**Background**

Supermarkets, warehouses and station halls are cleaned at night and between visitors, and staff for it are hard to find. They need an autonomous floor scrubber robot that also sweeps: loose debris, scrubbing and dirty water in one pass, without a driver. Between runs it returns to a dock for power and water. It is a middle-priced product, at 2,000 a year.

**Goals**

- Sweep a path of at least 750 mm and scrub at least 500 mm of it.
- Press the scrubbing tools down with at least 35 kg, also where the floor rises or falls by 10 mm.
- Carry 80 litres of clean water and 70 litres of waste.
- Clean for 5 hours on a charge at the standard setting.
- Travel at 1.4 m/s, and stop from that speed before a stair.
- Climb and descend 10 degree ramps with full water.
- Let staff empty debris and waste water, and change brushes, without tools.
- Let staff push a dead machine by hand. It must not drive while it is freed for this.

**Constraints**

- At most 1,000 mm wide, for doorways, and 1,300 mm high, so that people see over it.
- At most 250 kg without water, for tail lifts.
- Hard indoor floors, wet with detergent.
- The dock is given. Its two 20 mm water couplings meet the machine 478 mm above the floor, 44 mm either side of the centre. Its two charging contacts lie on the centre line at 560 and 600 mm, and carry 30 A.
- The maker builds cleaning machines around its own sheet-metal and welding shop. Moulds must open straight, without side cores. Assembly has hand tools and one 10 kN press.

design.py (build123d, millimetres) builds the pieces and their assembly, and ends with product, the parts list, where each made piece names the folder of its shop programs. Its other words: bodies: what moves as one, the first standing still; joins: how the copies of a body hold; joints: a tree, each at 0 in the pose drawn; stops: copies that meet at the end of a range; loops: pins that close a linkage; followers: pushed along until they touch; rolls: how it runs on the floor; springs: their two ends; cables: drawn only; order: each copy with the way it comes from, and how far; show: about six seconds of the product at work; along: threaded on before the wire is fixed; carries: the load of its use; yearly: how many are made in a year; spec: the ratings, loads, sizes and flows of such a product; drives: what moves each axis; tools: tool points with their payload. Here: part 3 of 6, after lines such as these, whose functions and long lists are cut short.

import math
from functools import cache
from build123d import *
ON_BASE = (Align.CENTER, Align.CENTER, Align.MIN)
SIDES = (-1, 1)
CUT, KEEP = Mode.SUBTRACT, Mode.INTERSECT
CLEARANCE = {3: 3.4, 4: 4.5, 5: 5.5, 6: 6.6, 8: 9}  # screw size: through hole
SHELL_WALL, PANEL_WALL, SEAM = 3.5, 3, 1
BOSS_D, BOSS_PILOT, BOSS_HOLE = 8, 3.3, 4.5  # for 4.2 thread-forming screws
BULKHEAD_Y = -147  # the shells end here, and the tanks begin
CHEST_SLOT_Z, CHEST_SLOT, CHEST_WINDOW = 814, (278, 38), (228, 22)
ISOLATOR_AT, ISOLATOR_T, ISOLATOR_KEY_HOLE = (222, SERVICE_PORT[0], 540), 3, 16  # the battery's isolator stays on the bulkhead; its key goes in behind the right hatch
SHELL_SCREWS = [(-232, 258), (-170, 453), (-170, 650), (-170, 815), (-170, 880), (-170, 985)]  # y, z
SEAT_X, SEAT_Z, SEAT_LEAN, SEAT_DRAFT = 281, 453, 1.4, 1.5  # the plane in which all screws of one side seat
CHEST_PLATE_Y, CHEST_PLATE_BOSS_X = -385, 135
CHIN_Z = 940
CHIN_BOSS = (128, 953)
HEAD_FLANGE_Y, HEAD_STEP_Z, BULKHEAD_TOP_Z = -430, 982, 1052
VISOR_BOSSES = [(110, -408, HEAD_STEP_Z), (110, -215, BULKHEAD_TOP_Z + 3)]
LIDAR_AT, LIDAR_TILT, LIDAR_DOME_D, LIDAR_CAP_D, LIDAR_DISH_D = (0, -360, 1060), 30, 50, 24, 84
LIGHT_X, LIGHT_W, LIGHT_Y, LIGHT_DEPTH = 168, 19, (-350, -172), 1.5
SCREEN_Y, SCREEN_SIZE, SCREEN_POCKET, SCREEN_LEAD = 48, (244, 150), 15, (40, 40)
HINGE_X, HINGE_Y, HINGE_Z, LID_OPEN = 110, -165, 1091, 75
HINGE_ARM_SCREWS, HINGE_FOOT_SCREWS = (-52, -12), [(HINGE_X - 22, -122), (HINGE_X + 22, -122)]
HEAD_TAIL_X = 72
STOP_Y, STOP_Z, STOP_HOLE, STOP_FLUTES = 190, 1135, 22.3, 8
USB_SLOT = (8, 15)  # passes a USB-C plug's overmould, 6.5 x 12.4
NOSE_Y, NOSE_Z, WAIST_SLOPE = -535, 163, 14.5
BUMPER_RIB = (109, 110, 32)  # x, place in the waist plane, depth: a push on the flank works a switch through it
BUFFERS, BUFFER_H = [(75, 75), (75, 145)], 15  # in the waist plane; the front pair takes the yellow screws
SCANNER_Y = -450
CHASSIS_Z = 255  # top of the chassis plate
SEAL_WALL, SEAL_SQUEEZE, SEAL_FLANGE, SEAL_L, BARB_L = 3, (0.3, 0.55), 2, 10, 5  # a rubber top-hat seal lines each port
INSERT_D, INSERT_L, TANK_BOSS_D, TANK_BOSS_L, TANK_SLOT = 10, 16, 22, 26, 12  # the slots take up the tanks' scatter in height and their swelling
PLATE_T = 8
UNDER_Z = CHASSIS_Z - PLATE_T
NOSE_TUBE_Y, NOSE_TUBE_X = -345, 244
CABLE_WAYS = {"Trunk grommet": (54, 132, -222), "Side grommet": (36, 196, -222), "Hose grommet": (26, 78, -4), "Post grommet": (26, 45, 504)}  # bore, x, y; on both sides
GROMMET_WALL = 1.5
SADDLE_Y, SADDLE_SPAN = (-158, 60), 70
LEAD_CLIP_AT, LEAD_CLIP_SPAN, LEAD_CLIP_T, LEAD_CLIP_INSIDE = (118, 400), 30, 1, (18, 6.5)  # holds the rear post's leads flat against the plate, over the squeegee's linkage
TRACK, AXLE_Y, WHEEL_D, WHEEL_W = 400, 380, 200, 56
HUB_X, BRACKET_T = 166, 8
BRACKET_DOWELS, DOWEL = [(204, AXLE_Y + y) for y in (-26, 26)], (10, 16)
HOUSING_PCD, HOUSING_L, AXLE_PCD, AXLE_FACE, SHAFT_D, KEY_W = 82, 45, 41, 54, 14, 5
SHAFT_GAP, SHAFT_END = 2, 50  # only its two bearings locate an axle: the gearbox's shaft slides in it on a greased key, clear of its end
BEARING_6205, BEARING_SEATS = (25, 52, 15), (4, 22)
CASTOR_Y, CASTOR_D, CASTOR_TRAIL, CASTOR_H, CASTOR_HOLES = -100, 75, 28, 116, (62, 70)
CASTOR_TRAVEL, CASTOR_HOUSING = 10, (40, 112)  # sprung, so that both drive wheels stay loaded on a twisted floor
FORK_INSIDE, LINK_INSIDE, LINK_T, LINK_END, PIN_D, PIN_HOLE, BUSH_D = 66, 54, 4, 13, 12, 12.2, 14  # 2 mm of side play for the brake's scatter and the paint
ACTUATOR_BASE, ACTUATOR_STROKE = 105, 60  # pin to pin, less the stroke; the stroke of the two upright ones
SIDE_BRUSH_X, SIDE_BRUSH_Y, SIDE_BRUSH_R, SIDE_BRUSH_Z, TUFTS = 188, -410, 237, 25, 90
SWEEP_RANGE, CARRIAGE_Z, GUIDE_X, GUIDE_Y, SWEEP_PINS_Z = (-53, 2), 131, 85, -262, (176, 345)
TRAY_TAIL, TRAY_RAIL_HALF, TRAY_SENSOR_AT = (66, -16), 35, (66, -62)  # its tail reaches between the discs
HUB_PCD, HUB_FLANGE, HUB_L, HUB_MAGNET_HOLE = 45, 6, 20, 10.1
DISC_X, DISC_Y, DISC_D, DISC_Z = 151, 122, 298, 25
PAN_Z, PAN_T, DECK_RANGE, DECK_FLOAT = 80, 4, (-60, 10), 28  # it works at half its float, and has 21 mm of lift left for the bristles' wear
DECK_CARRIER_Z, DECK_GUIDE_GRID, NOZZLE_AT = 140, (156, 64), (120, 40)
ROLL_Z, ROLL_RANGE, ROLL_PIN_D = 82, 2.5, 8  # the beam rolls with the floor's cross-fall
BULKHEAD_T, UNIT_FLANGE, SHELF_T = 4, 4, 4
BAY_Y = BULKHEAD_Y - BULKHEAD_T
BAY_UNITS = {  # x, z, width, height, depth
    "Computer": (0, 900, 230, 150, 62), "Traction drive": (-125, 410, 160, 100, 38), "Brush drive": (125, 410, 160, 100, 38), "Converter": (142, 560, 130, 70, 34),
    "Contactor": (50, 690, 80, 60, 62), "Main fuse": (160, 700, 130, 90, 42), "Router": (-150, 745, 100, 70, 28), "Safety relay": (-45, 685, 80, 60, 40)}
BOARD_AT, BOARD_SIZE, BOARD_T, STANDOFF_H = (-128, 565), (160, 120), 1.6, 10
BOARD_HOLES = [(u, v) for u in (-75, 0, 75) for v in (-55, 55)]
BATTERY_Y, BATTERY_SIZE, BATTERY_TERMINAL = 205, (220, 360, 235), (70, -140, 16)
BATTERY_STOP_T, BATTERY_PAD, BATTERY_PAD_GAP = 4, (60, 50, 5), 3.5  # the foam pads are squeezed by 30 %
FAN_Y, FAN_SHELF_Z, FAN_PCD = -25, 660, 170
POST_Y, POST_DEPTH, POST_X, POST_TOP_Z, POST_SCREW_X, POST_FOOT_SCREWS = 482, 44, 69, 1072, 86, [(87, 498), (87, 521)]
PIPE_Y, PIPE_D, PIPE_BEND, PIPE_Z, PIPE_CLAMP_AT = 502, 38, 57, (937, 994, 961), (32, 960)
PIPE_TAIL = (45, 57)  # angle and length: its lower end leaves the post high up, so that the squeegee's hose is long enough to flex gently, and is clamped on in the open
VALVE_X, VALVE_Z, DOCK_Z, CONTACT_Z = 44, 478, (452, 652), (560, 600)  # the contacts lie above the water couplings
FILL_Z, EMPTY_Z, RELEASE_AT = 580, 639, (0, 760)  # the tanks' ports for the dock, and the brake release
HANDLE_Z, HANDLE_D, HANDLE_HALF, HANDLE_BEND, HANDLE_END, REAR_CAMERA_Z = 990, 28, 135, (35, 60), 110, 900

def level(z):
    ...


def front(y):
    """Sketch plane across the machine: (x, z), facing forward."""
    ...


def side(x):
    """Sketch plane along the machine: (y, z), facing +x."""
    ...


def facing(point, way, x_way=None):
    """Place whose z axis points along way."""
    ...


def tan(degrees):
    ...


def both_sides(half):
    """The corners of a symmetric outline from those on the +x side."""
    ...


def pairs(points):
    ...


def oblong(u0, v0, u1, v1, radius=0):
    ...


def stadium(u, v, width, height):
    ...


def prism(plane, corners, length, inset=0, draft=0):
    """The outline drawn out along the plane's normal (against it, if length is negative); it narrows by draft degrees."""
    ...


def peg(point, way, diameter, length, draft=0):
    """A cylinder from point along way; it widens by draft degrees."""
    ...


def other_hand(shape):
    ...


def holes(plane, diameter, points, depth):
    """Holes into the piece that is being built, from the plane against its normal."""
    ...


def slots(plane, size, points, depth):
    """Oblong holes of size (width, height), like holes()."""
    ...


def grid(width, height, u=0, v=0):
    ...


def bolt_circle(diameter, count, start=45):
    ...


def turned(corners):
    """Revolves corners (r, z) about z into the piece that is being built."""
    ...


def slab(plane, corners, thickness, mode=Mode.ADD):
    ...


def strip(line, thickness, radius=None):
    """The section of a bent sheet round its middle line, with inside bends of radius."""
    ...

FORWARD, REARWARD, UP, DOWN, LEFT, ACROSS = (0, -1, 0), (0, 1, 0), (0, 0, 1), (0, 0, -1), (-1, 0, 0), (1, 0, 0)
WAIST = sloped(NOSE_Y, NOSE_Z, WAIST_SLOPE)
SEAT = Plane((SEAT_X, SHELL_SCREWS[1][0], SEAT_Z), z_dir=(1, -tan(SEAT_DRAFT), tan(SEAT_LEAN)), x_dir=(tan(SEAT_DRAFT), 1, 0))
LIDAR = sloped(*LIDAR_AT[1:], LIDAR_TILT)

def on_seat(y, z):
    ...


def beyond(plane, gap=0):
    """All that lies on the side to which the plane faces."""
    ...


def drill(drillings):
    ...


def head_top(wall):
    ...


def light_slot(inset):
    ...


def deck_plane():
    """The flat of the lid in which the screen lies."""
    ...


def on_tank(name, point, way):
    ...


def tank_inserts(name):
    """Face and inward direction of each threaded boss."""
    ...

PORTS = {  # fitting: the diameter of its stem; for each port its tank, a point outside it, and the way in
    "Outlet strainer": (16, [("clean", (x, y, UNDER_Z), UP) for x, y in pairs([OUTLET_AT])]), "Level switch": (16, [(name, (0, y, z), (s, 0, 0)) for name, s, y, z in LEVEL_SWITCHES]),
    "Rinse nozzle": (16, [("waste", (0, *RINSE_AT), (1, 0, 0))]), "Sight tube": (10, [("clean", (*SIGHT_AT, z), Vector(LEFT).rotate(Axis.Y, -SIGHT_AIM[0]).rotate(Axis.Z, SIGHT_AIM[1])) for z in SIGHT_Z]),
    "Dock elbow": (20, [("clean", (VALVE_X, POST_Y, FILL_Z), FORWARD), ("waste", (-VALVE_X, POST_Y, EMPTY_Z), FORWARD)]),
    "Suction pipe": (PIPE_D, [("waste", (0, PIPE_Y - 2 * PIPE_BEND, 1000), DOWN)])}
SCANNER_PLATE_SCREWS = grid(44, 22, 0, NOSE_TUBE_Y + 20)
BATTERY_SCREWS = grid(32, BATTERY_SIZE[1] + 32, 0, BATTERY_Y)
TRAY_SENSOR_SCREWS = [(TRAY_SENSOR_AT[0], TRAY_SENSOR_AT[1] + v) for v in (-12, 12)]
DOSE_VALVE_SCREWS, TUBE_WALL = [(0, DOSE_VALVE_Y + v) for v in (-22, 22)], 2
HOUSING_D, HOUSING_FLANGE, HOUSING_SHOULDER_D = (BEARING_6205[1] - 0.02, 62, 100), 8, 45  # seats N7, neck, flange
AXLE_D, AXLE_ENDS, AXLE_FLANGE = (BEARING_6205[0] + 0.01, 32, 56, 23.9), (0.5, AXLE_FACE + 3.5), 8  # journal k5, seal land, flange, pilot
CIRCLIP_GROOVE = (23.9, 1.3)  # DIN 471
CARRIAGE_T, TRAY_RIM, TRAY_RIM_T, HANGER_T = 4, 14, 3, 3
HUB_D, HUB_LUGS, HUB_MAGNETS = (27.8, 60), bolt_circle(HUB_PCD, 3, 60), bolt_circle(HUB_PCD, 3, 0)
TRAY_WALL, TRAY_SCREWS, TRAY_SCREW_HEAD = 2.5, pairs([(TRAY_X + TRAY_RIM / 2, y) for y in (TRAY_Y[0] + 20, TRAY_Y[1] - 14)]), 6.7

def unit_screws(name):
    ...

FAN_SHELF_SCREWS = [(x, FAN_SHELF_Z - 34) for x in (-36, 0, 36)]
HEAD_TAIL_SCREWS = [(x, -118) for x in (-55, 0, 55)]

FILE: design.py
@cache
def make_upright_right():
    """The angle that the shell's screws go into; it leans with the shell."""
    t, axis = BULKHEAD_T, SEAT.z_dir.cross(Vector(REARWARD)).normalized()
    seat = SEAT.offset(-SHELL_WALL - t / 2)
    corner = seat.origin + seat.x_dir * ((BAY_Y - t / 2 - seat.origin.Y) / seat.x_dir.Y)
    section = Plane(corner + axis * (268 - SEAT_Z), x_dir=Vector(REARWARD).cross(axis), z_dir=axis)
    tip = section.to_local_coords(section.origin - seat.x_dir * 32)
    leg = Plane(section.origin - seat.z_dir * (t / 2), x_dir=seat.z_dir.cross(axis) * -1, z_dir=seat.z_dir)
    with BuildPart() as upright:
        slab(section, strip([(-42, 0), (0, 0), (tip.X, tip.Y)], t), 724)
        slab(leg.offset(-1), [(-33, 706), (-22, 725), (-33, 725)], t + 2, CUT)
        slab(leg, [(-12, 40), (-12, 0), (-40, -14, 10), (-92, -22, 8), (-92, 4, 8), (-30, 40)], t)  # reaches the lowest screw
        drill([(on_seat(y, z), -SEAT.z_dir, 4, 9) for y, z in SHELL_SCREWS])
    return upright.part


def make_upright_left():
    with BuildPart() as upright:
        add(other_hand(make_upright_right()))
    return upright.part


def make_isolator_plate():
    """Welded on edge to the bulkhead."""
    x, y, z = ISOLATOR_AT
    with BuildPart() as plate:
        slab(side(x), [(BAY_Y, z - 24), (BAY_Y, z + 24), (y - 24, z + 24, 12), (y - 24, z - 24, 12)], ISOLATOR_T)
        holes(side(x + ISOLATOR_T), STOP_HOLE, [(y, z)], ISOLATOR_T)
    return plate.part


LIDAR_BASE, LIDAR_SEAT_T, LIDAR_SCREWS = 55, 6, grid(48, 36)
CHIN_CAMERAS = {"Colour camera": [-96, -53], "Depth camera": [44]}
CHEST_CAMERAS = {"Colour camera": [-32], "Depth camera": [33], "Floor sensor": [-94, 94]}
CAMERA_SCREW_GAP = {"Colour camera": 19, "Depth camera": 45, "Floor sensor": 19}


def camera_screws(cameras, z):
    return [(x + s * CAMERA_SCREW_GAP[name] / 2, z) for name in cameras for x in cameras[name] for s in SIDES]


def make_head_bracket():
    t, incline = 3, LIDAR.offset(-LIDAR_BASE - LIDAR_SEAT_T)
    mid = incline.offset(-t / 2).origin
    low, high = HEAD_STEP_Z - t / 2, BULKHEAD_TOP_Z + t / 2
    knees = [(mid.Y + (z - mid.Z) / tan(LIDAR_TILT), z) for z in (low, high)]
    with BuildPart() as bracket:
        slab(side(-140), strip([(HEAD_FLANGE_Y + t / 2, CHIN_Z - 14), (HEAD_FLANGE_Y + t / 2, low), *knees, (-100, high)], t), 280)
        for s in SIDES:
            slab(level(1040), [(s * 150, -195), (s * HEAD_TAIL_X, -195, 8), (s * HEAD_TAIL_X, -90), (s * 150, -90)], 20, CUT)
            slab(front(HEAD_FLANGE_Y), [(s * 108, CHIN_Z - 15), (s * 141, CHIN_Z + 3), (s * 141, CHIN_Z - 15)], -t, CUT)
        flange = front(HEAD_FLANGE_Y)
        holes(flange, CLEARANCE[3], camera_screws(CHIN_CAMERAS, CHIN_Z), t)
        holes(flange, BOSS_HOLE, pairs([CHIN_BOSS]), t)
        slots(flange, USB_SLOT, [(x, CHIN_Z) for xs in CHIN_CAMERAS.values() for x in xs], t)  # the cameras' leads
        holes(incline, CLEARANCE[4], LIDAR_SCREWS, t)
        holes(incline, 16, [(0, 0)], t)
        for x, y, z in pairs(VISOR_BOSSES):
            holes(level(z), BOSS_HOLE, [(x, y)], t)
        holes(level(BULKHEAD_TOP_Z + t), CLEARANCE[4], HEAD_TAIL_SCREWS, t)
    return bracket.part


LIDAR_SEAT, LIDAR_POCKET = (76, 74, LIDAR_SEAT_T + 2), (65.2, 6, 16)  # the pocket's width and corner, the hole for the lead


def make_lidar_seat():
    """The pocket locates the lidar's base."""
    width, corner, lead = LIDAR_POCKET
    with BuildPart() as seat:
        Box(*LIDAR_SEAT, align=ON_BASE)
        with BuildSketch(level(LIDAR_SEAT_T)):
            RectangleRounded(width, width, corner)
        extrude(amount=LIDAR_SEAT[2], mode=CUT)
        holes(level(LIDAR_SEAT_T), CLEARANCE[4], LIDAR_SCREWS, LIDAR_SEAT_T)
        holes(level(LIDAR_SEAT_T), lead, [(0, 0)], LIDAR_SEAT_T)
    return seat.part


def make_chest_plate():
    face = front(CHEST_PLATE_Y)
    with BuildPart() as plate:
        slab(face, oblong(-CHEST_PLATE_BOSS_X - 10, CHEST_SLOT_Z - 20, CHEST_PLATE_BOSS_X + 10, CHEST_SLOT_Z + 20, 5), -2)
        holes(face, BOSS_HOLE, pairs([(CHEST_PLATE_BOSS_X, CHEST_SLOT_Z)]), 2)
        holes(face, CLEARANCE[3], camera_screws(CHEST_CAMERAS, CHEST_SLOT_Z), 2)
        slots(face, USB_SLOT, [(x, CHEST_SLOT_Z) for xs in CHEST_CAMERAS.values() for x in xs], 2)
    return plate.part


SCANNER_SCREWS = grid(44, 30, 0, SCANNER_Y)


def make_scanner_plate():
    with BuildPart() as plate:
        slab(level(CHASSIS_Z), both_sides([(31, SCANNER_Y - 24, 9), (36, NOSE_TUBE_Y + 42, 6)]), 3)
        holes(level(CHASSIS_Z + 3), CLEARANCE[3], SCANNER_SCREWS, 3)
        holes(level(CHASSIS_Z + 3), CLEARANCE[5], SCANNER_PLATE_SCREWS, 3)
    return plate.part


NOSE_PLANE, NOSE_T = WAIST.offset(-SHELL_WALL - BUFFER_H), 4
NOSE_UNDERSIDE = NOSE_PLANE.offset(-NOSE_T)
BUMPER_SWITCHES = [Pos(s * 40, 9.5) for s in SIDES] + [Pos(s * (BUMPER_RIB[0] - 29), BUMPER_RIB[1]) * Rot(0, 0, 90 * s) for s in SIDES]  # the plungers stand 1 mm off the bumper and its ribs
SWITCH_SCREWS, DROP_SENSOR_AT, DROP_SENSOR_SCREWS = [(-11, 0), (11, 0)], (74, 24), [(0, 0), (0, 22)]


def make_nose_bracket():
    """The bumper floats on this, on four rubber buffers."""
    t, mid = NOSE_T, NOSE_PLANE.offset(-NOSE_T / 2)
    y = NOSE_TUBE_Y - t / 2
    knee = mid.origin.Z + (y - mid.origin.Y) * tan(WAIST_SLOPE)
    with BuildPart() as bracket:
        slab(side(-92), strip([tuple(mid.from_local_coords((0, 2)))[1:], (y, knee), (y, UNDER_Z - 4)], t), 184)
        holes(NOSE_PLANE, CLEARANCE[6], pairs(BUFFERS), t)
        holes(NOSE_PLANE, 3, [tuple((place * Pos(*p)).position) for place in BUMPER_SWITCHES for p in SWITCH_SCREWS], t)
        holes(NOSE_PLANE, 3, [(x, v + gap) for x, v in pairs([DROP_SENSOR_AT]) for _, gap in DROP_SENSOR_SCREWS], t)
    return bracket.part


def make_battery_strap():
    t, half, top = 2, BATTERY_SIZE[1] / 2 + 2, BATTERY_SIZE[2] + BATTERY_PAD_GAP + 1
    with BuildPart() as strap:
        slab(side(-30), strip([(-half - 22, t / 2), (-half, t / 2), (-half, top), (half, top), (half, t / 2), (half + 22, t / 2)], t), 60)
        holes(level(t), CLEARANCE[6], [(x, y - BATTERY_Y) for x, y in BATTERY_SCREWS], t)
    return strap.part


def battery_pad_outline():
    return oblong(*grid(*BATTERY_PAD[:2])[0], *grid(*BATTERY_PAD[:2])[3], 4)


def make_battery_pad():
    with BuildPart() as pad:
        slab(Plane.XY, battery_pad_outline(), BATTERY_PAD[2])
    return pad.part


FAN_FEET = [(u, FAN_Y + v) for u, v in bolt_circle(FAN_PCD, 3, 90)]


def make_fan_shelf():
    t = SHELF_T
    with BuildPart() as shelf:
        slab(side(-92), strip([(BULKHEAD_Y + t / 2, FAN_SHELF_Z - 52), (BULKHEAD_Y + t / 2, FAN_SHELF_Z - t / 2), (FAN_Y + 102, FAN_SHELF_Z - t / 2)], t), 184)
        for s in SIDES:
            slab(front(BULKHEAD_Y), [(s * 50, FAN_SHELF_Z - 53), (s * 50, FAN_SHELF_Z - 24), (s * 93, FAN_SHELF_Z - 24), (s * 93, FAN_SHELF_Z - 53)], -t, CUT)
        holes(level(FAN_SHELF_Z), 54, [(0, FAN_Y)], t)  # the exhaust
        holes(level(FAN_SHELF_Z), CLEARANCE[6], FAN_FEET, t)
        holes(front(BULKHEAD_Y), CLEARANCE[4], FAN_SHELF_SCREWS, t)
    return shelf.part


POST_BACK, POST_FOOT_Z = POST_Y + POST_DEPTH, CHASSIS_Z + PLATE_T
DOCK_T, DOCK_HALF, DOCK_PORT_D, DOCK_HEAD_D, CONTACT_POCKET = 16, 66, 20.5, 9, (104.6, 18.6, 4.3, 2)
HOSE_WINDOW, SERVICE_WINDOW = oblong(-24, 836, 24, 934, 20), oblong(-52, 498, 52, 632, 10)  # the dock plate covers the lower one; behind it lie the clamps of both dock hoses
DOCK_SCREWS = pairs([(50, DOCK_Z[1] - 10), (16, DOCK_Z[0] + 10)])
DOCK_PORTS = [(VALVE_X, VALVE_Z), (-VALVE_X, VALVE_Z)]  # fill and empty
VALVE_HOLES = [(-13, -13), (13, 13)]
DOCK_VALVE_SCREWS = [(x - u, z + v) for x, z in DOCK_PORTS for u, v in VALVE_HOLES]
RELEASE_HOLES, RELEASE_CABLES = grid(56, 62), pairs([(26, -12)])
RELEASE_SWITCH_AT, RELEASE_SWITCH_SCREWS, RELEASE_LEAD = (0, -62), pairs([(11, 0)]), (-33, 0)  # under the lever's end
CONTACT_SCREWS, CONTACT_THREAD = [(x, z) for z in CONTACT_Z for x in (-46, 46)], (8.5, 10.5)  # depth of thread and drill: the holes are blind, so that no live screw faces the post
TERMINAL_X, LUG_REACH, TERMINAL_SLOT = 34, 9, (22, 14, 4.3)  # each lead's lug is bolted to the back of its contact, metal to metal, in a slot through the plate
TERMINAL_SLOTS = [(s * (TERMINAL_X - 4), z) for s, z in zip(SIDES, CONTACT_Z)]


def make_rear_post():
    t, x, near, far = 3, POST_X - 1.5, POST_Y + 1.5, POST_BACK - 1.5
    with BuildPart() as post:
        slab(level(POST_FOOT_Z), strip([(-99, near), (-x, near), (-x, far), (x, far), (x, near), (99, near)], t), POST_TOP_Z - POST_FOOT_Z)
        web = front(POST_BACK - t)
        slab(web, HOSE_WINDOW, -t, CUT)
        slab(web, SERVICE_WINDOW, -t, CUT)
        holes(web, 21, DOCK_PORTS, t)
        holes(web, CLEARANCE[4], DOCK_VALVE_SCREWS, t)
        switch_x, switch_z = (a + b for a, b in zip(RELEASE_AT, RELEASE_SWITCH_AT))
        holes(web, 4, [(switch_x - u, switch_z + v) for u, v in RELEASE_SWITCH_SCREWS], t)
        holes(web, 10 + 2 * GROMMET_WALL, [(switch_x - RELEASE_LEAD[0], switch_z + RELEASE_LEAD[1])], t)
        holes(web, 12, [(RELEASE_AT[0] + u, RELEASE_AT[1] + v) for u, v in RELEASE_CABLES], t)
        holes(web, 4, DOCK_SCREWS, t)
        holes(web, 4, [(RELEASE_AT[0] + u, RELEASE_AT[1] + v) for u, v in RELEASE_HOLES], t)
        holes(web, CLEARANCE[6], [PIPE_CLAMP_AT], t)
        holes(web, CLEARANCE[3], camera_screws({"Colour camera": [VALVE_X]}, REAR_CAMERA_Z), t)
        slots(web, USB_SLOT, [(VALVE_X, REAR_CAMERA_Z)], t)
        slots(front(POST_Y), (8, 8 + TANK_SLOT), [(p[0], p[2]) for name in ("clean", "waste") for p, _ in tank_inserts(name)[2:4]], t)
    return post.part


def make_post_foot():
    with BuildPart() as foot:
        slab(level(CHASSIS_Z), oblong(-100, POST_Y - 3, 100, POST_BACK + 8, 3), PLATE_T)
        holes(level(POST_FOOT_Z), CLEARANCE[8], pairs(POST_FOOT_SCREWS), PLATE_T)
        bore, *place = CABLE_WAYS["Post grommet"]
        holes(level(POST_FOOT_Z), bore + 8, pairs([place]), PLATE_T)
    return foot.part


def make_post_cap():
    with BuildPart() as cap:
        slab(level(POST_TOP_Z), oblong(-POST_X, POST_Y - 16, POST_X, POST_BACK, 6), 3)
    return cap.part


def handlebar_path():
    """Straight across behind the post; both ends sweep forward."""
    (angle, radius), y = HANDLE_BEND, POST_BACK + HANDLE_D / 2
    reach = radius * tan(angle / 2)
    way = Vector(1, 0, 0).rotate(Axis.Z, -angle)
    knee = Vector(HANDLE_HALF + reach, y, HANDLE_Z)
    tip = knee + way * (reach + HANDLE_END)
    return [Vector(-p.X, p.Y, p.Z) for p in (tip, knee)] + [knee, tip]


def tube_along(path, diameter, wall):
    with BuildSketch(Plane(path @ 0, z_dir=path % 0)) as section:
        Circle(diameter / 2)
        Circle(diameter / 2 - wall, mode=CUT)
    sweep(section.sketch, path)


def make_handlebar():
    path = FilletPolyline(*handlebar_path(), radius=HANDLE_BEND[1]).wire()
    with BuildPart() as bar:
        tube_along(path, HANDLE_D, TUBE_WALL)
    return bar.part


def pipe_tail():
    """The place of the pipe's lower mouth; z points out of it."""
    angle, length = PIPE_TAIL
    return Pos(0, PIPE_Y + PIPE_BEND, PIPE_Z[0]) * Rot(angle, 0, 0) * facing((0, -PIPE_BEND, -length), DOWN, ACROSS)


def make_suction_pipe():
    """Rises in the post, and turns down into the waste tank."""
    (low, bend, end), near = PIPE_Z, PIPE_Y - 2 * PIPE_BEND
    mouth, knee = pipe_tail().position, (pipe_tail() * Pos(0, 0, -PIPE_TAIL[1])).position
    path = Wire([Edge.make_line(mouth, knee), Edge.make_tangent_arc(knee, knee - mouth, (0, PIPE_Y, low)), Edge.make_line((0, PIPE_Y, low), (0, PIPE_Y, bend)),
                 Edge.make_three_point_arc((0, PIPE_Y, bend), (0, PIPE_Y - PIPE_BEND, bend + PIPE_BEND), (0, near, bend)), Edge.make_line((0, near, bend), (0, near, end))])
    with BuildPart() as pipe:
        tube_along(path, PIPE_D, TUBE_WALL)
    return pipe.part


DOCK = Plane((0, POST_BACK, 0), x_dir=(-1, 0, 0), z_dir=REARWARD)  # y up


def on_dock(points):
    return [(-x, z) for x, z in points]


def make_dock_plate():
    top = level(DOCK_T)
    with BuildPart() as plate:
        slab(Plane.XY, oblong(-DOCK_HALF, DOCK_Z[0], DOCK_HALF, DOCK_Z[1]), DOCK_T)
        with BuildSketch(top), Locations(*((0, z) for z in CONTACT_Z)):
            RectangleRounded(*CONTACT_POCKET[:3])
        extrude(amount=-CONTACT_POCKET[3], mode=CUT)
        holes(top, DOCK_PORT_D, on_dock(DOCK_PORTS), DOCK_T)
        with BuildSketch(), Locations(*on_dock(TERMINAL_SLOTS)):
            RectangleRounded(*TERMINAL_SLOT)
        extrude(amount=DOCK_T, mode=CUT)
        holes(top, CLEARANCE[4], on_dock(DOCK_SCREWS), DOCK_T)
        holes(top, DOCK_HEAD_D, on_dock(DOCK_VALVE_SCREWS), DOCK_T)  # it comes off over these screws' heads
        for diameter, depth in zip((4, 3.3), CONTACT_THREAD):
            holes(top.offset(-CONTACT_POCKET[3]), diameter, on_dock(CONTACT_SCREWS), depth)
    return plate.part


def make_dock_contact():
    with BuildPart() as contact:
        slab(Plane.XY, oblong(-52, -9, 52, 9, 4), 3)
        holes(level(3), CLEARANCE[4], [(x, 0) for x, _ in CONTACT_SCREWS[:2]], 3)
        holes(level(3), CLEARANCE[5], [(TERMINAL_X, 0)], 3)
    return contact.part


def make_control_board():
    with BuildPart() as board:
        Box(*BOARD_SIZE, BOARD_T, align=ON_BASE)
        holes(level(BOARD_T), 3.2, BOARD_HOLES, BOARD_T)
    return board.part


# ---------------------------------------------------------------- standard parts

HEADS = {  # diameter and height of the head
    "ISO4762": {3: (5.5, 3), 4: (7, 4), 5: (8.5, 5), 6: (10, 6), 8: (13, 8)},
    "ISO7380": {3: (5.7, 1.65), 4: (7.6, 2.2), 5: (9.5, 2.75), 6: (10.5, 3.3), 8: (14, 4.4)},
    "ISO10642": {3: (TRAY_SCREW_HEAD, 0)},
    "TAPPING": {2.9: (5.5, 2.4), 4.2: (8, 3.5)}}
PITCH = {3: 0.5, 4: 0.7, 5: 0.8, 6: 1, 8: 1.25, 22: 1.5}


@cache
def make_screw(standard, d, length):
    (head, high), r = HEADS[standard][d], d / 2
    tip = [(0.1 * d, -length), (r, 0.8 * d - length)] if standard == "TAPPING" else [(0.38 * d, -length), (r, 0.12 * d - length)]
    if standard == "ISO10642":
        return lathe_part([(0, -length), *tip, (r, r - head / 2), (head / 2, 0), (0.35 * d, 0), (0.35 * d, -0.35 * d), (0, -0.35 * d)])
    crown = {"ISO4762": [(head / 2, 0.9 * high), (0.45 * head, high)], "ISO7380": [(head / 2, 0.15 * high), (0.45 * head, 0.4 * high), (0.21 * head, high)],
             "TAPPING": [(head / 2, 0.58 * high), (0.325 * head, high)]}[standard]
    with BuildPart() as screw:
        turned([(0, -length), *tip, (r, 0), (head / 2, 0), *crown, (0, high)])
        slab(level(high), bolt_circle(d * (0.92 if standard == "ISO4762" else 0.68), 6), -0.55 * high, CUT)
    return screw.part


def sleeve(bore, outside, length):
    with BuildPart() as piece:
        Cylinder(outside / 2, length, align=ON_BASE)
        if bore:
            Hole(bore / 2)
    return piece.part


def make_bearing_ring(bore, outside):
    a, b, width = bore / 2, outside / 2, BEARING_6205[2]
    return lathe_part([(a, 0, 0.6), (b, 0, 0.6), (b, width, 0.6), (a, width, 0.6)])


def lathe_part(corners):
    with BuildPart() as piece:
        turned(corners)
    return piece.part


E_CLIPS = {6: (12, 0.7), 8: (16, 1), 9: (18.5, 1.1)}  # DIN 6799: groove: outside, thickness


def make_e_clip(groove):
    outside, thickness = E_CLIPS[groove]
    with BuildPart() as clip:
        add(sleeve(groove, outside, thickness))
        slab(Plane.XY, [(0, -0.42 * groove), (outside, -0.55 * groove), (outside, 0.55 * groove), (0, 0.42 * groove)], thickness, CUT)
    return clip.part


def make_circlip():
    with BuildPart() as clip:
        add(sleeve(CIRCLIP_GROOVE[0], 30, 1.2))
        slab(Plane.XY, oblong(0, -1.5, 20, 1.5), 1.2, CUT)
    return clip.part


def make_dowel():
    r, length = DOWEL[0] / 2, DOWEL[1]
    return lathe_part([(0, 0), (r - 1, 0), (r, 1), (r, length - 1), (r - 1, length), (0, length)])


def make_clevis_pin(d, grip, groove):
    r, end = d / 2 - 0.01, -grip - E_CLIPS[groove][1] - 0.05
    return lathe_part([(0, end - 2.5), (r - 0.8, end - 2.5), (r, end - 1.7), (r, end), (groove / 2, end), (groove / 2, -grip), (r, -grip), (r, 0), (0.75 * d, 0), (0.75 * d, 2.4), (0.7 * d, 3), (0, 3)])


def make_link_bush():
    return lathe_part([(6.03, -8), (6.6, -8), (BUSH_D / 2, -7.4), (BUSH_D / 2, 0), (10, 0), (10, 1), (6.03, 1)])


SLEEVE_L, EYE_HALF = 16.5, (16, 10)  # half the width of an actuator's rear eye and of its rod's; 1 mm of side play is left in either fork


def make_pin_sleeve():
    """Pressed into an actuator's eye; its collar keeps the eye in the middle of the fork."""
    return lathe_part([(6.05, -8), (6.6, -8), (BUSH_D / 2, -7.4), (BUSH_D / 2, 0), (9, 0), (9, SLEEVE_L - 1), (8, SLEEVE_L), (6.8, SLEEVE_L), (6.05, SLEEVE_L - 0.8)])


def make_eye_bolt():
    """DIN 444 B; the eye lies along y through the origin."""
    with BuildPart() as bolt:
        add([peg((0, -4.5, 0), REARWARD, 18, 9), peg((0, 0, 0), UP, 8, 35)])
        holes(front(-4.5), ROLL_PIN_D + 0.1, [(0, 0)], 9)
    return bolt.part


def make_key(length):
    """Lies in its seat on the +x side of a 14 mm shaft, from z = 0."""
    with BuildPart() as key:
        slab(side(SHAFT_D / 2 - 3), stadium(0, length / 2, KEY_W, length), KEY_W)
    return key.part


def make_shoulder_screw():
    """Its thread is short, since a disc brush turns close under its tip."""
    length = DECK_CARRIER_Z + LINK_T - PAN_Z - PAN_T
    with BuildPart() as screw:
        turned([(0, -length - 10), (3.3, -length - 10), (4, -length - 9.3), (4, -length), (4.99, -length), (4.99, 0), (8, 0), (8, 6.4), (7.4, 7), (0, 7)])
        slab(level(7), bolt_circle(5.8, 6), -4, CUT)
    return screw.part


def make_thumb_screw(d, length, high):
    return lathe_part([(0, -length), (d / 2 - 0.6, -length), (d / 2, 0.6 - length), (d / 2, 0), (7.5, 0), (7.5, high, 1.5), (0, high)])


def make_star_knob():
    with BuildPart() as knob:
        turned([(0, -16), (3.3, -16), (4, -15.3), (4, 0), (9, 0), (9, 12), (20, 16), (20, 26, 3), (0, 26)])
        holes(level(27), 14, bolt_circle(46, 5), 16)
    return knob.part


def make_buffer():
    with BuildPart() as buffer:
        Cylinder(10, BUFFER_H, align=ON_BASE)
        drill([((0, 0, 0), UP, 6, 7), ((0, 0, BUFFER_H), DOWN, 6, 7)])
    return buffer.part


def make_spring_anchor(reach):
    """An M4 stud with an eye that lies reach above its collar; the eye's plane is XZ."""
    with BuildPart() as anchor:
        turned([(0, -4), (2, -4), (2, 0), (5, 0), (5, 3), (2.5, 4), (2.5, reach - 5), (0, reach - 5)])
        add(peg((0, -2, reach), REARWARD, 12, 4))
        add(peg((0, -2, reach), REARWARD, 6, 4), mode=CUT)
    return anchor.part


def nut(corners, height):
    with BuildPart() as piece:
        slab(Plane.XY, corners, height)
        holes(level(height), 8, [(0, 0)], height)
    return piece.part


def make_weld_nut():
    return nut(oblong(-7, -7, 7, 7, 1), 6.5)


def make_guide_nut():
    with BuildPart() as piece:
        add(nut(bolt_circle(15, 6, 0), 4))
        add(lathe_part([(0, 0), (6.5, 0), (7.6, 0.8), (7.6, 3.2), (6.5, 4), (0, 4)]), mode=KEEP)
    return piece.part


def make_terminal_nut():
    with BuildPart() as piece:
        slab(Plane.XY, bolt_circle(9.24, 6, 30), 4.7)
        add(lathe_part([(2.5, 0), (4, 0), (4.7, 0.5), (4.7, 4.2), (4, 4.7), (2.5, 4.7)]), mode=KEEP)
    return piece.part


LUG_T, LUG_L = 1, 12


def make_cable_lug():
    """Its ring lies on z = 0; the crimped barrel stands up at -x."""
    with BuildPart() as lug:
        slab(Plane.XY, oblong(-LUG_REACH - 3, -5, 5, 5, 4.5), LUG_T)
        add(peg((-LUG_REACH, 0, 0), UP, 6, LUG_L))
        holes(level(LUG_T), 5.3, [(0, 0)], LUG_T)
    return lug.part


def make_hub_cap():
    """Shuts the wheel's centre, and keeps the grease on the key."""
    return lathe_part([(0, -4), (11.6, -4), (12.2, -3.2), (12.2, 0), (13.5, 0), (13.5, 2, 1), (0, 2)])


def make_cable_saddle():
    """Hangs under z = 0."""
    foot, half = SADDLE_SPAN / 2 + 6, SADDLE_SPAN / 2 - 7
    with BuildPart() as saddle:
        slab(front(6), strip([(-foot, -1), (-half, -1), (-half, -11.5), (half, -11.5), (half, -1), (foot, -1)], 2, 1), 12)
        holes(Plane.XY, CLEARANCE[4], pairs([(SADDLE_SPAN / 2, 0)]), 2)
    return saddle.part


def make_lead_clip():
    """Hangs under z = 0."""
    t, (width, depth) = LEAD_CLIP_T, LEAD_CLIP_INSIDE
    foot, half, top, low = LEAD_CLIP_SPAN / 2 + 5, (width + t) / 2, -t / 2, -depth - t / 2
    with BuildPart() as clip:
        slab(front(6), strip([(-foot, top), (-half, top), (-half, low), (half, low), (half, top), (foot, top)], t), 12)
        holes(Plane.XY, CLEARANCE[4], pairs([(LEAD_CLIP_SPAN / 2, 0)]), t)
    return clip.part


def make_standoff():
    with BuildPart() as standoff:
        slab(Plane.XY, bolt_circle(6.35, 6), STANDOFF_H)
        add(peg((0, 0, 0), DOWN, 3, 5))
        holes(level(STANDOFF_H), 3, [(0, 0)], 7)
    return standoff.part


def make_tank_insert():
    """Its foot is undercut, and the boss is moulded round it."""
    r = INSERT_D / 2
    return lathe_part([(3, 0), (r, 0), (r, INSERT_L - 3), (r + 2, INSERT_L - 3), (r + 2, INSERT_L), (0, INSERT_L), (0, INSERT_L - 2), (3, INSERT_L - 2)])


def make_tank_boss():
    """Closed toward the water, and welded all round into the tank's wall."""
    with BuildPart() as boss:
        turned([(INSERT_D / 2, 0), (TANK_BOSS_D / 2, 0), (TANK_BOSS_D / 2, TANK_BOSS_L - 2), (TANK_BOSS_D / 2 - 2, TANK_BOSS_L), (0, TANK_BOSS_L), (0, INSERT_L), (INSERT_D / 2 + 2, INSERT_L),
                (INSERT_D / 2 + 2, INSERT_L - 3), (INSERT_D / 2, INSERT_L - 3)])
    return boss.part


# ---------------------------------------------------------------- motors, wheels and brushes

SHAFT_SHOULDER = AXLE_ENDS[0] - SHAFT_GAP


def make_wheel_gearbox():
    face, pilot = -BRACKET_T, HOUSING_D[0] / 2 - 0.02
    with BuildPart() as gearbox:
        turned([(0, face - 54), (42, face - 54), (42, face - 14), (50, face - 14), (50, face), (pilot, face), (pilot, 2.5), (pilot - 0.5, 3), (17, 3), (17, SHAFT_SHOULDER), (10.1, SHAFT_SHOULDER),
                (10.1, face - 6), (14.1, face - 6), (14.1, face - 12), (0, face - 12)])
        holes(level(face), 8, bolt_circle(HOUSING_PCD, 4), 13)
    return gearbox.part


def make_wheel_motor():
    with BuildPart() as motor:
        turned([(0, -116), (45, -116, 3), (45, -62), (0, -62)])
        holes(level(-70), 6, bolt_circle(92, 16, 11.25), 38)  # cooling flutes
    return motor.part


def make_wheel_brake():
    with BuildPart() as brake:
        turned([(0, -142), (38, -142, 2), (38, -116), (0, -116)])
        slab(level(-134), oblong(-9, 30, 9, 47, 3), 10)  # the release lever, in its cable stop
    return brake.part


def make_wheel_encoder():
    return lathe_part([(0, -156), (25, -156, 3), (25, -142), (0, -142)])


WHEEL_KEY, BRUSH_KEY = (4, 40), (-26, 16)  # where the key starts on the shaft, and its length


def keyseat(key):
    slab(side(SHAFT_D / 2 - 3), stadium(0, key[0] + key[1] / 2, KEY_W - 0.03, key[1]), KEY_W, CUT)  # P9


def make_wheel_shaft():
    with BuildPart() as shaft:
        turned([(0, -19.9), (14, -19.9), (14, -14.1), (10, -14.1), (10, SHAFT_SHOULDER), (6.99, SHAFT_SHOULDER), (6.99, SHAFT_END - 0.8), (6.2, SHAFT_END), (0, SHAFT_END)])
        keyseat(WHEEL_KEY)
    return shaft.part


TYRE_MID = TRACK / 2 - HUB_X


def make_wheel_rim():
    near, far = TYRE_MID - WHEEL_W / 2, TYRE_MID + WHEEL_W / 2
    with BuildPart() as rim:
        turned([(12, AXLE_FACE), (64, AXLE_FACE, 5), (64, near), (70, near), (70, far), (12, far)])
        holes(level(far), CLEARANCE[8], bolt_circle(AXLE_PCD, 4), 8)
    return rim.part


def make_tyre():
    near, far, crown = TYRE_MID - WHEEL_W / 2, TYRE_MID + WHEEL_W / 2, WHEEL_W / 2 - 0.5
    return lathe_part([(70, near), (WHEEL_D / 2, near, crown), (WHEEL_D / 2, far, crown), (70, far)])


CASTOR_RACE_Z, CASTOR_STEM, CASTOR_SEAT_Z = CASTOR_H - 6 - CASTOR_TRAVEL, 22, CASTOR_H + 44
CASTOR_SPRING = {"wire": 5, "outer": 30, "active_coils": 7, "free_length": 77, "fitted_length": 64, "ends": "closed"}  # 58 N/mm


def make_castor_plate():
    """Its housing holds the spring, and stands in the post."""
    diameter, length = CASTOR_HOUSING
    with BuildPart() as plate:
        slab(level(CASTOR_H), oblong(-41, -45, 41, 45, 8), -5)
        add(peg((0, 0, CASTOR_H), UP, diameter, length))
        with BuildSketch(level(CASTOR_H - 5)):
            Rectangle(CASTOR_STEM + 0.2, CASTOR_STEM + 0.2)
        extrude(amount=CASTOR_SEAT_Z - CASTOR_H + 5, mode=CUT)
        add(peg((0, 0, CASTOR_SEAT_Z - 4), UP, diameter - 7, CASTOR_SPRING["fitted_length"] + 4), mode=CUT)
        holes(level(CASTOR_H + length), 8, [(0, 0)], 8)
        holes(level(CASTOR_H), CLEARANCE[8], grid(*CASTOR_HOLES), 5)
    return plate.part


def make_castor_plunger():
    with BuildPart() as plunger:
        add(peg((0, 0, CASTOR_RACE_Z), DOWN, 56, 8))
        with BuildSketch(level(CASTOR_RACE_Z)):
            Rectangle(CASTOR_STEM, CASTOR_STEM)
        extrude(amount=CASTOR_SEAT_Z - CASTOR_RACE_Z)
        add(peg((0, 0, CASTOR_SEAT_Z), DOWN, CASTOR_HOUSING[0] - 8, 4))
        add(peg((0, 0, CASTOR_RACE_Z - 8), UP, 16.1, 10), mode=CUT)
    return plunger.part


def make_castor_fork():
    top, axle = CASTOR_RACE_Z - 8, CASTOR_D / 2
    with BuildPart() as piece:
        turned([(0, top - 8), (28, top - 8), (28, top), (8, top), (8, top + 9.8), (0, top + 9.8)])
        for x in (-21, 17):
            slab(side(x), [(-17, top - 4), (-17, top - 14, 8), (CASTOR_TRAIL - 6, axle - 13, 9), (CASTOR_TRAIL + 16, axle - 6, 9), (17, top - 4)], 4)
        add(peg((-24, CASTOR_TRAIL, axle), (1, 0, 0), 12, 48))
    return piece.part


def make_roller(bore, diameter, width, edge):
    return lathe_part([(bore / 2, -width / 2), (diameter / 2, -width / 2, edge), (diameter / 2, width / 2, edge), (bore / 2, width / 2)])


def right_angle_motor(size, high, can, length, screws, thread):
    """Gearbox on z = 0 with its shaft down; the motor lies along +y."""
    with BuildPart() as motor:
        slab(Plane.XY, oblong(-size / 2, -size / 2, size / 2, size / 2, 8), high)
        add([peg((0, size / 2 - 12, can / 2 + 1), REARWARD, can, length + 12), peg((0, 0, 0), DOWN, 25.8, 4)])
        add(peg((0, 0, -4), UP, 20.2, 16), mode=CUT)
        drill([((u, v, 0), UP, thread, 12) for u, v in grid(screws, screws)])
    return motor.part


def make_side_brush_motor():
    return right_angle_motor(70, 40, 48, 105, 54, 5)


def make_disc_motor():
    return right_angle_motor(90, 78, 74, 125, 72, 6)


def make_brush_shaft():
    with BuildPart() as shaft:
        turned([(0, -27.5), (6.2, -27.5), (6.99, -26.7), (6.99, -8), (10, -8), (10, 11.8), (0, 11.8)])
        keyseat(BRUSH_KEY)
        add(peg((0, 0, -27.5), UP, 6, 15), mode=CUT)
    return shaft.part

BRUSH_PLATE_T, SIDE_HUB_Z, DISC_HUB_Z = 12, CARRIAGE_Z + CARRIAGE_T - 8, PAN_Z + PAN_T - 8


BRUSH_RING, LUG_HOLE = (28, 60, 2), 10.6


def make_brush_ring():
    """The steel ring in a brush's plate that the hub's magnets hold."""
    with BuildPart() as piece:
        add(Pos(0, 0, -BRUSH_RING[2]) * sleeve(*BRUSH_RING))
        holes(Plane.XY, LUG_HOLE, HUB_LUGS, BRUSH_RING[2])
    return piece.part


def brush(radius, rows, drop, wet=False):
    """A plate under z = 0 with rows of tufts: count, diameter, radius at the root and at the tip."""
    bore, seat, depth = BRUSH_RING[0] / 2, BRUSH_RING[1] / 2, BRUSH_RING[2]
    rim = [(100, 0), (101, 4), (104, 4), (105, 0)] if wet else []  # keeps the water over the holes
    with BuildPart() as piece:
        turned([(bore, -depth), (seat, -depth), (seat, 0), *rim, (radius, 0, 4), (radius, -BRUSH_PLATE_T), (bore, -BRUSH_PLATE_T)])
        holes(Plane.XY, LUG_HOLE, HUB_LUGS, BRUSH_PLATE_T)
        if wet:
            holes(Plane.XY, 10, bolt_circle(188, 12, 7.5), BRUSH_PLATE_T)
        tufts = []
        for count, diameter, root, tip in rows:
            way = Vector(tip - root, 0, 5 - drop)
            tuft = peg((root, 0, -5), way, diameter, way.length - diameter / 2 * abs(way.X / way.Z))
            tufts += [tuft.rotate(Axis.Z, 360 * k / count) for k in range(count)]
        add(tufts)
    return piece.part


def make_side_brush():
    return brush(102, [(TUFTS, 4, 94, SIDE_BRUSH_R + 2), (TUFTS // 2, 7, 72, 130)], SIDE_HUB_Z - HUB_FLANGE - SIDE_BRUSH_Z)


def make_disc_brush():
    return brush(DISC_D / 2 - 2, [(36, 17, 134, 140), (24, 17, 108, 108), (18, 17, 80, 80)], DISC_HUB_Z - HUB_FLANGE - DISC_Z, wet=True)


def make_actuator(stroke):
    """The rear pin lies along x through the origin; the rod points to +z, and the motor lies at +y."""
    with BuildPart() as case:
        slab(side(-EYE_HALF[0]), [(-10, -10, 9.5), (10, -10, 9.5), (10, 13), (-10, 13)], 2 * EYE_HALF[0])
        slab(level(13), stadium(0, 16, 33, 65), 29)
        add([peg((0, 0, 42), UP, 30, ACTUATOR_BASE + stroke - 64), peg((0, 32, 42), UP, 30, 50)])
        add(peg((0, 0, 40), UP, 20.1, 200), mode=CUT)
        holes(side(20), BUSH_D, [(0, 0)], 40)
    return case.part


def make_actuator_rod(stroke):
    """The front pin lies along x through the origin."""
    with BuildPart() as rod:
        add(peg((0, 0, -12), DOWN, 20, ACTUATOR_BASE + stroke - 53))
        slab(side(-EYE_HALF[1]), [(-10, -12), (10, -12), (10, 10, 9.5), (-10, 10, 9.5)], 2 * EYE_HALF[1])
        holes(side(20), BUSH_D, [(0, 0)], 40)
    return rod.part


def make_linear_bush():
    with BuildPart() as bush:
        turned([(8, -64), (14, -64), (14, 0), (24, 0), (24, 6), (8, 6)])
        holes(level(6), CLEARANCE[4], bolt_circle(38, 4), 6)
    return bush.part


# ---------------------------------------------------------------- sensors and electrics

def make_lidar():
    r = LIDAR_DOME_D / 2
    with BuildPart() as lidar:
        slab(Plane.XY, oblong(-32.5, -32.5, 32.5, 32.5, 6), 30)
        turned([(0, 30), (r - 1.5, 30), (r - 1.5, LIDAR_BASE - 8), (r, LIDAR_BASE - 6), (r, LIDAR_BASE + 1), (0, LIDAR_BASE + 1)])
        add(Solid.make_sphere(r, level(LIDAR_BASE + 1), 0, math.degrees(math.acos(LIDAR_CAP_D / LIDAR_DOME_D))))  # the dome, flat on top
        drill([((u, v, 0), UP, 4, 9) for u, v in LIDAR_SCREWS])
    return lidar.part


def make_scanner():
    """Hangs upside down from z = 0."""
    with BuildPart() as scanner:
        slab(Plane.XY, oblong(-37, -24, 37, 24, 14), -43)
        turned([(0, -43), (18, -43), (18, -56), (17, -57), (17, -70, 2), (0, -70)])
        holes(Plane.XY, 3, [(x, y - SCANNER_Y) for x, y in SCANNER_SCREWS], 8)
    return scanner.part


def camera_holes(name):
    drill([((x, 0, 0), UP, 3, 7) for x, _ in camera_screws({name: [0]}, 0)])


def make_colour_camera():
    with BuildPart() as camera:
        slab(Plane.XY, oblong(-14, -12, 14, 12, 3), 12)
        turned([(0, 12), (11.5, 12), (11.5, 21), (7, 21), (7, 22.5, 1.4), (0, 22.5)])
        camera_holes("Colour camera")
    return camera.part


def make_depth_camera():
    with BuildPart() as camera:
        slab(Plane.XY, stadium(0, 0, 84, 23), 22.5)
        holes(level(22.5), 9, [(x, 0) for x in (-27, 0, 27)], 1)
        camera_holes("Depth camera")
    return camera.part


FLOOR_SENSOR_DIP, DROP_SENSOR_DIP, DROP_SENSOR_H = 35, 40, 24


def make_floor_sensor():
    """It meets the floor 1.5 m ahead of the castors: 1.4 m/s is braked in 0.8 m."""
    lens = Plane((0, 4, 23), x_dir=ACROSS, z_dir=Vector(UP).rotate(Axis.X, FLOOR_SENSOR_DIP))
    with BuildPart() as sensor:
        slab(Plane.XY, oblong(-14, -11, 14, 14, 3), 30)
        add(beyond(lens), mode=CUT)
        holes(lens, 7, [(-6, 0), (6, 0)], 1)
        camera_holes("Floor sensor")
    return sensor.part


def make_pod_camera():
    with BuildPart() as camera:
        slab(Plane.XY, oblong(-20, -10, 20, 8, 3), -9)
        holes(Plane.XY, 6, [(x, -1) for x in (-10, 10)], 1)
    return camera.part


def make_screen():
    with BuildPart() as screen:
        slab(Plane.XY, oblong(*grid(*SCREEN_SIZE)[0], *grid(*SCREEN_SIZE)[3], 8), SCREEN_POCKET - 2)
        drill([((s * HINGE_X, v, 0), UP, 12, 4) for s in SIDES for v in HINGE_ARM_SCREWS])
    return screen.part


def make_led_strip():
    with BuildPart() as piece:
        add(head_top(LIGHT_DEPTH) & prism(level(950), light_slot(4.5), 200))
        add(head_top(LIGHT_DEPTH + 2), mode=CUT)
    return piece.part


def make_stop_button():
    """For a 22 mm panel hole; z = 0 is the panel's face. The head is fluted, to be twisted free."""
    top = 1168 - STOP_Z
    with BuildPart() as button:
        turned([(0, -14), (11, -14), (11, 0), (17, 0), (18, 4), (18, 12, 2), (16, 14), (16, 18), (19.5, 21, 2), (19.5, top, 3), (0, top)])
        add([peg((u, v, 19), UP, 9, top) for u, v in bolt_circle(45, STOP_FLUTES, 180 / STOP_FLUTES)], mode=CUT)
    return button.part


def make_stop_contacts():
    with BuildPart() as contacts:
        slab(level(-14), oblong(-15, -19, 15, 19, 2), -32)
        slab(level(-22), oblong(-0.4, -20, 0.4, 20), -25, CUT)
    return contacts.part


def make_main_switch():
    with BuildPart() as switch:
        turned([(0, -36), (10, -36), (10, -14), (11, -14), (11, 0), (15, 0), (15, 5, 1.5), (0, 5)])
        slab(level(5), stadium(0, 0, 24, 7), 10)
    return switch.part


ISOLATOR_L, ISOLATOR_NECK, ISOLATOR_STUDS = 62, 16, pairs([(11, 0)])


def make_isolator():
    """z = 0 lies on its plate; two studs in rubber boots stand out of its back."""
    with BuildPart() as switch:
        turned([(0, -44), (23, -44, 3), (23, 0), (11, 0), (11, ISOLATOR_NECK), (6.1, ISOLATOR_NECK), (6.1, 2), (0, 2)])
        add([peg((u, v, -ISOLATOR_L), UP, 18, 20) for u, v in ISOLATOR_STUDS])
    return switch.part


def make_isolator_key():
    """A quarter turn parts the battery from everything; only then can the key be drawn."""
    with BuildPart() as key:
        add(peg((0, 0, 2), UP, 12, 27))
        slab(level(28), stadium(0, 0, 32, 12), 10)
    return key.part


def make_charging_socket():
    """Female: its contacts lie 8 mm deep in the insulator."""
    with BuildPart() as socket:
        turned([(0, -36), (10, -36), (10, -14), (11, -14), (11, 0), (15, 0), (15, 4), (11, 4), (11, 12, 1), (0, 12)])
        holes(level(12), 3.2, bolt_circle(11, 3), 20)
    return socket.part


SOCKET_Z = 16


def unit_case(name):
    """Half the width and height of a unit's case, and the places of its sockets."""
    width, height = BAY_UNITS[name][2:4]
    w, h = (width // 2 - 13, height // 2 - 2) if width > 80 else (width // 2 - 2, height // 2 - 13)
    return w, h, range(11 - w, w - 8, 18)


def make_bay_unit(name):
    """A housed unit on a flange, with rows of sockets above and below, and fins if it is large."""
    (x, z, width, height, depth), (w, h, sockets) = BAY_UNITS[name], unit_case(name)
    with BuildPart() as unit:
        slab(Plane.XY, oblong(-width / 2, -height / 2, width / 2, height / 2, 3), UNIT_FLANGE)
        slab(Plane.XY, oblong(-w, -h, w, h, 4), depth)
        holes(level(UNIT_FLANGE), CLEARANCE[4], [(u - x, v - z) for u, v in unit_screws(name)], UNIT_FLANGE)
        if width > 120:
            add([prism(level(depth), oblong(u - 3, -h, u + 3, h), -9) for u in range(12 - int(w), int(w) - 8, 10)], mode=CUT)
        add([prism(front(s * h), oblong(u - 6, SOCKET_Z - 6, u + 6, SOCKET_Z + 6, 1), s * 2) for u in sockets for s in SIDES], mode=CUT)
    return unit.part


def make_battery():
    width, length, height = BATTERY_SIZE
    with BuildPart() as battery:
        slab(Plane.XY, oblong(-width / 2, -length / 2, width / 2, length / 2, 8), height - 3)
        slab(level(height - 3), oblong(3 - width / 2, 3 - length / 2, width / 2 - 3, length / 2 - 3, 6), 3)
        x, y, high = BATTERY_TERMINAL
        add([peg((u, y, height), UP, 22, high) for u in (-x, x)])
        holes(level(height + high), 8, [(x, y)], 14)
    return battery.part


def make_terminal_fuse():
    """Screwed to the battery's plus terminal, under its cap."""
    with BuildPart() as fuse:
        add(peg((0, 0, 0), DOWN, 8, 10))
        slab(Plane.XY, oblong(-14, -14, 14, 14, 4), 26)
    return fuse.part


def make_bumper_switch():
    with BuildPart() as switch:
        slab(Plane.XY, oblong(-15, -7, 15, 7, 2), -10)
        add(peg((0, -7, -5), FORWARD, 6, 21))
        holes(Plane.XY, CLEARANCE[3], SWITCH_SCREWS, 10)
    return switch.part


def make_drop_sensor():
    """Under the nose bracket; it looks forward, under the bumper and over the bristles, at the floor 0.6 m ahead of the castors."""
    lens = Plane((0, -14, 7 - DROP_SENSOR_H), x_dir=ACROSS, z_dir=Vector(FORWARD).rotate(Axis.X, DROP_SENSOR_DIP - WAIST_SLOPE))
    with BuildPart() as sensor:
        slab(Plane.XY, oblong(-10, -20, 10, 28, 3), -DROP_SENSOR_H)
        add(beyond(lens), mode=CUT)
        holes(lens, 7, [(-4.5, 0), (4.5, 0)], 1)
        holes(Plane.XY, CLEARANCE[3], DROP_SENSOR_SCREWS, DROP_SENSOR_H)
    return sensor.part


TRAY_SENSOR_H = 18


def make_tray_sensor():
    """Hangs under z = 0, and measures the heap through a hole in the tray's lid; it also tells whether the tray is in."""
    with BuildPart() as sensor:
        slab(Plane.XY, oblong(-10, -17, 10, 17, 3), -TRAY_SENSOR_H)
        holes(Plane.XY, CLEARANCE[4], [(0, y - TRAY_SENSOR_AT[1]) for _, y in TRAY_SENSOR_SCREWS], TRAY_SENSOR_H)
        drill([((u, 0, -TRAY_SENSOR_H), UP, 7, 1) for u in (-4.5, 4.5)])
    return sensor.part


RELEASE_PIN = (0, 12, 22)


def make_release_base():
    """On the post's back: y up. Each of its two cables pulls one brake open."""
    with BuildPart() as base:
        slab(Plane.XY, oblong(-36, -38, 36, 38, 8), 4)
        slab(level(4), oblong(-34, -24, 34, 22, 5), 8)
        for x in (-16, 10.1):
            slab(side(x), [(0, 12), (22, 12), (22, 31, 8), (4, 31, 8)], 5.9)
        add(peg(Vector(RELEASE_PIN) - Vector(12, 0, 0), ACROSS, 8, 24))
        holes(level(4), CLEARANCE[4], RELEASE_HOLES, 4)
    return base.part


def make_release_lever():
    with BuildPart() as lever:
        add(peg(Vector(RELEASE_PIN) - Vector(10, 0, 0), ACROSS, 18, 20))
        slab(level(RELEASE_PIN[2]), oblong(-10, -95, 10, RELEASE_PIN[1], 6), 8)
        holes(side(10), 8, [RELEASE_PIN[1:]], 20)
    return lever.part


RELEASE_SWITCH = (36, 26, 13)


def make_release_switch():
    """Both its contacts are closed only while the lever's magnet lies over it."""
    width, length, high = RELEASE_SWITCH
    with BuildPart() as switch:
        slab(Plane.XY, oblong(-width / 2, -length / 2, width / 2, length / 2, 3), high)
        holes(level(high), CLEARANCE[4], RELEASE_SWITCH_SCREWS, high)
    return switch.part


def make_lead_grommet():
    """z = 0 is the outer face of the post's 3 mm web."""
    r = 5 + GROMMET_WALL
    return lathe_part([(5, -4.5), (r + 0.6, -4.5), (r + 0.6, -3), (r, -3), (r, 0), (r + 1.5, 0), (r + 1.5, 1.5), (5, 1.5)])


def make_hinge_foot():
    """x is the hinge's axis; y and z as in the machine."""
    floor = BULKHEAD_TOP_Z + SHELL_WALL
    with BuildPart() as foot:
        slab(level(floor), oblong(-30, -140, 30, -108, 4), 4)
        for x in (-16, 10.1):
            slab(side(x), [(-140, floor + 2), (-120, floor + 2), (HINGE_Y + 2, HINGE_Z + 7, 4.5), (HINGE_Y - 7, HINGE_Z + 1, 4.5)], 5.9)
        add(peg((-12, HINGE_Y, HINGE_Z), (1, 0, 0), 6, 24))
        holes(level(floor + 4), CLEARANCE[4], [(x - HINGE_X, y) for x, y in HINGE_FOOT_SCREWS], 4)
    return foot.part


def make_hinge_arm():
    under = deck_plane().offset(-SCREEN_POCKET - PANEL_WALL)
    with BuildPart() as arm:
        slab(under, oblong(-10, HINGE_Y - SCREEN_Y + 1, 10, HINGE_ARM_SCREWS[1] + 10), -5)
        add(peg((-10, HINGE_Y, HINGE_Z), (1, 0, 0), 12, 20))
        add(peg((-10, HINGE_Y, HINGE_Z), (1, 0, 0), 6, 20), mode=CUT)
        holes(under, 4, [(0, v) for v in HINGE_ARM_SCREWS], 5)
    return arm.part


# ---------------------------------------------------------------- water and air

FAN_SPIGOTS = (-36, 190)  # outlet and inlet


def make_port_seal(stem):
    """z = 0 is the wall's face. The rubber is squeezed by a fifth between the stem and the hole."""
    bore, hole, waist = stem / 2 - SEAL_SQUEEZE[0], stem / 2 + SEAL_WALL, stem / 2 + SEAL_WALL + SEAL_SQUEEZE[1]
    return lathe_part([(bore, -SEAL_L), (hole - 0.5, -SEAL_L), (waist, 1 - SEAL_L), (waist, 0), (hole + 3, 0), (hole + 3, SEAL_FLANGE), (bore, SEAL_FLANGE)])


def barbed(point, way, diameter, reach):
    """A stem that is reach long, and the barb beyond it."""
    return [peg(point, way, diameter, reach + 0.5), peg(Vector(point) + Vector(way) * (reach + 0.5 + BARB_L), -Vector(way), diameter - 0.6, BARB_L, 10)]


def seal_reach(fitting, k=0):
    """From the point outside a port to the inner end of its seal."""
    name, point, way = PORTS[fitting][1][k]
    return round((on_tank(name, point, way) - Vector(point)).length + SEAL_L, 1)
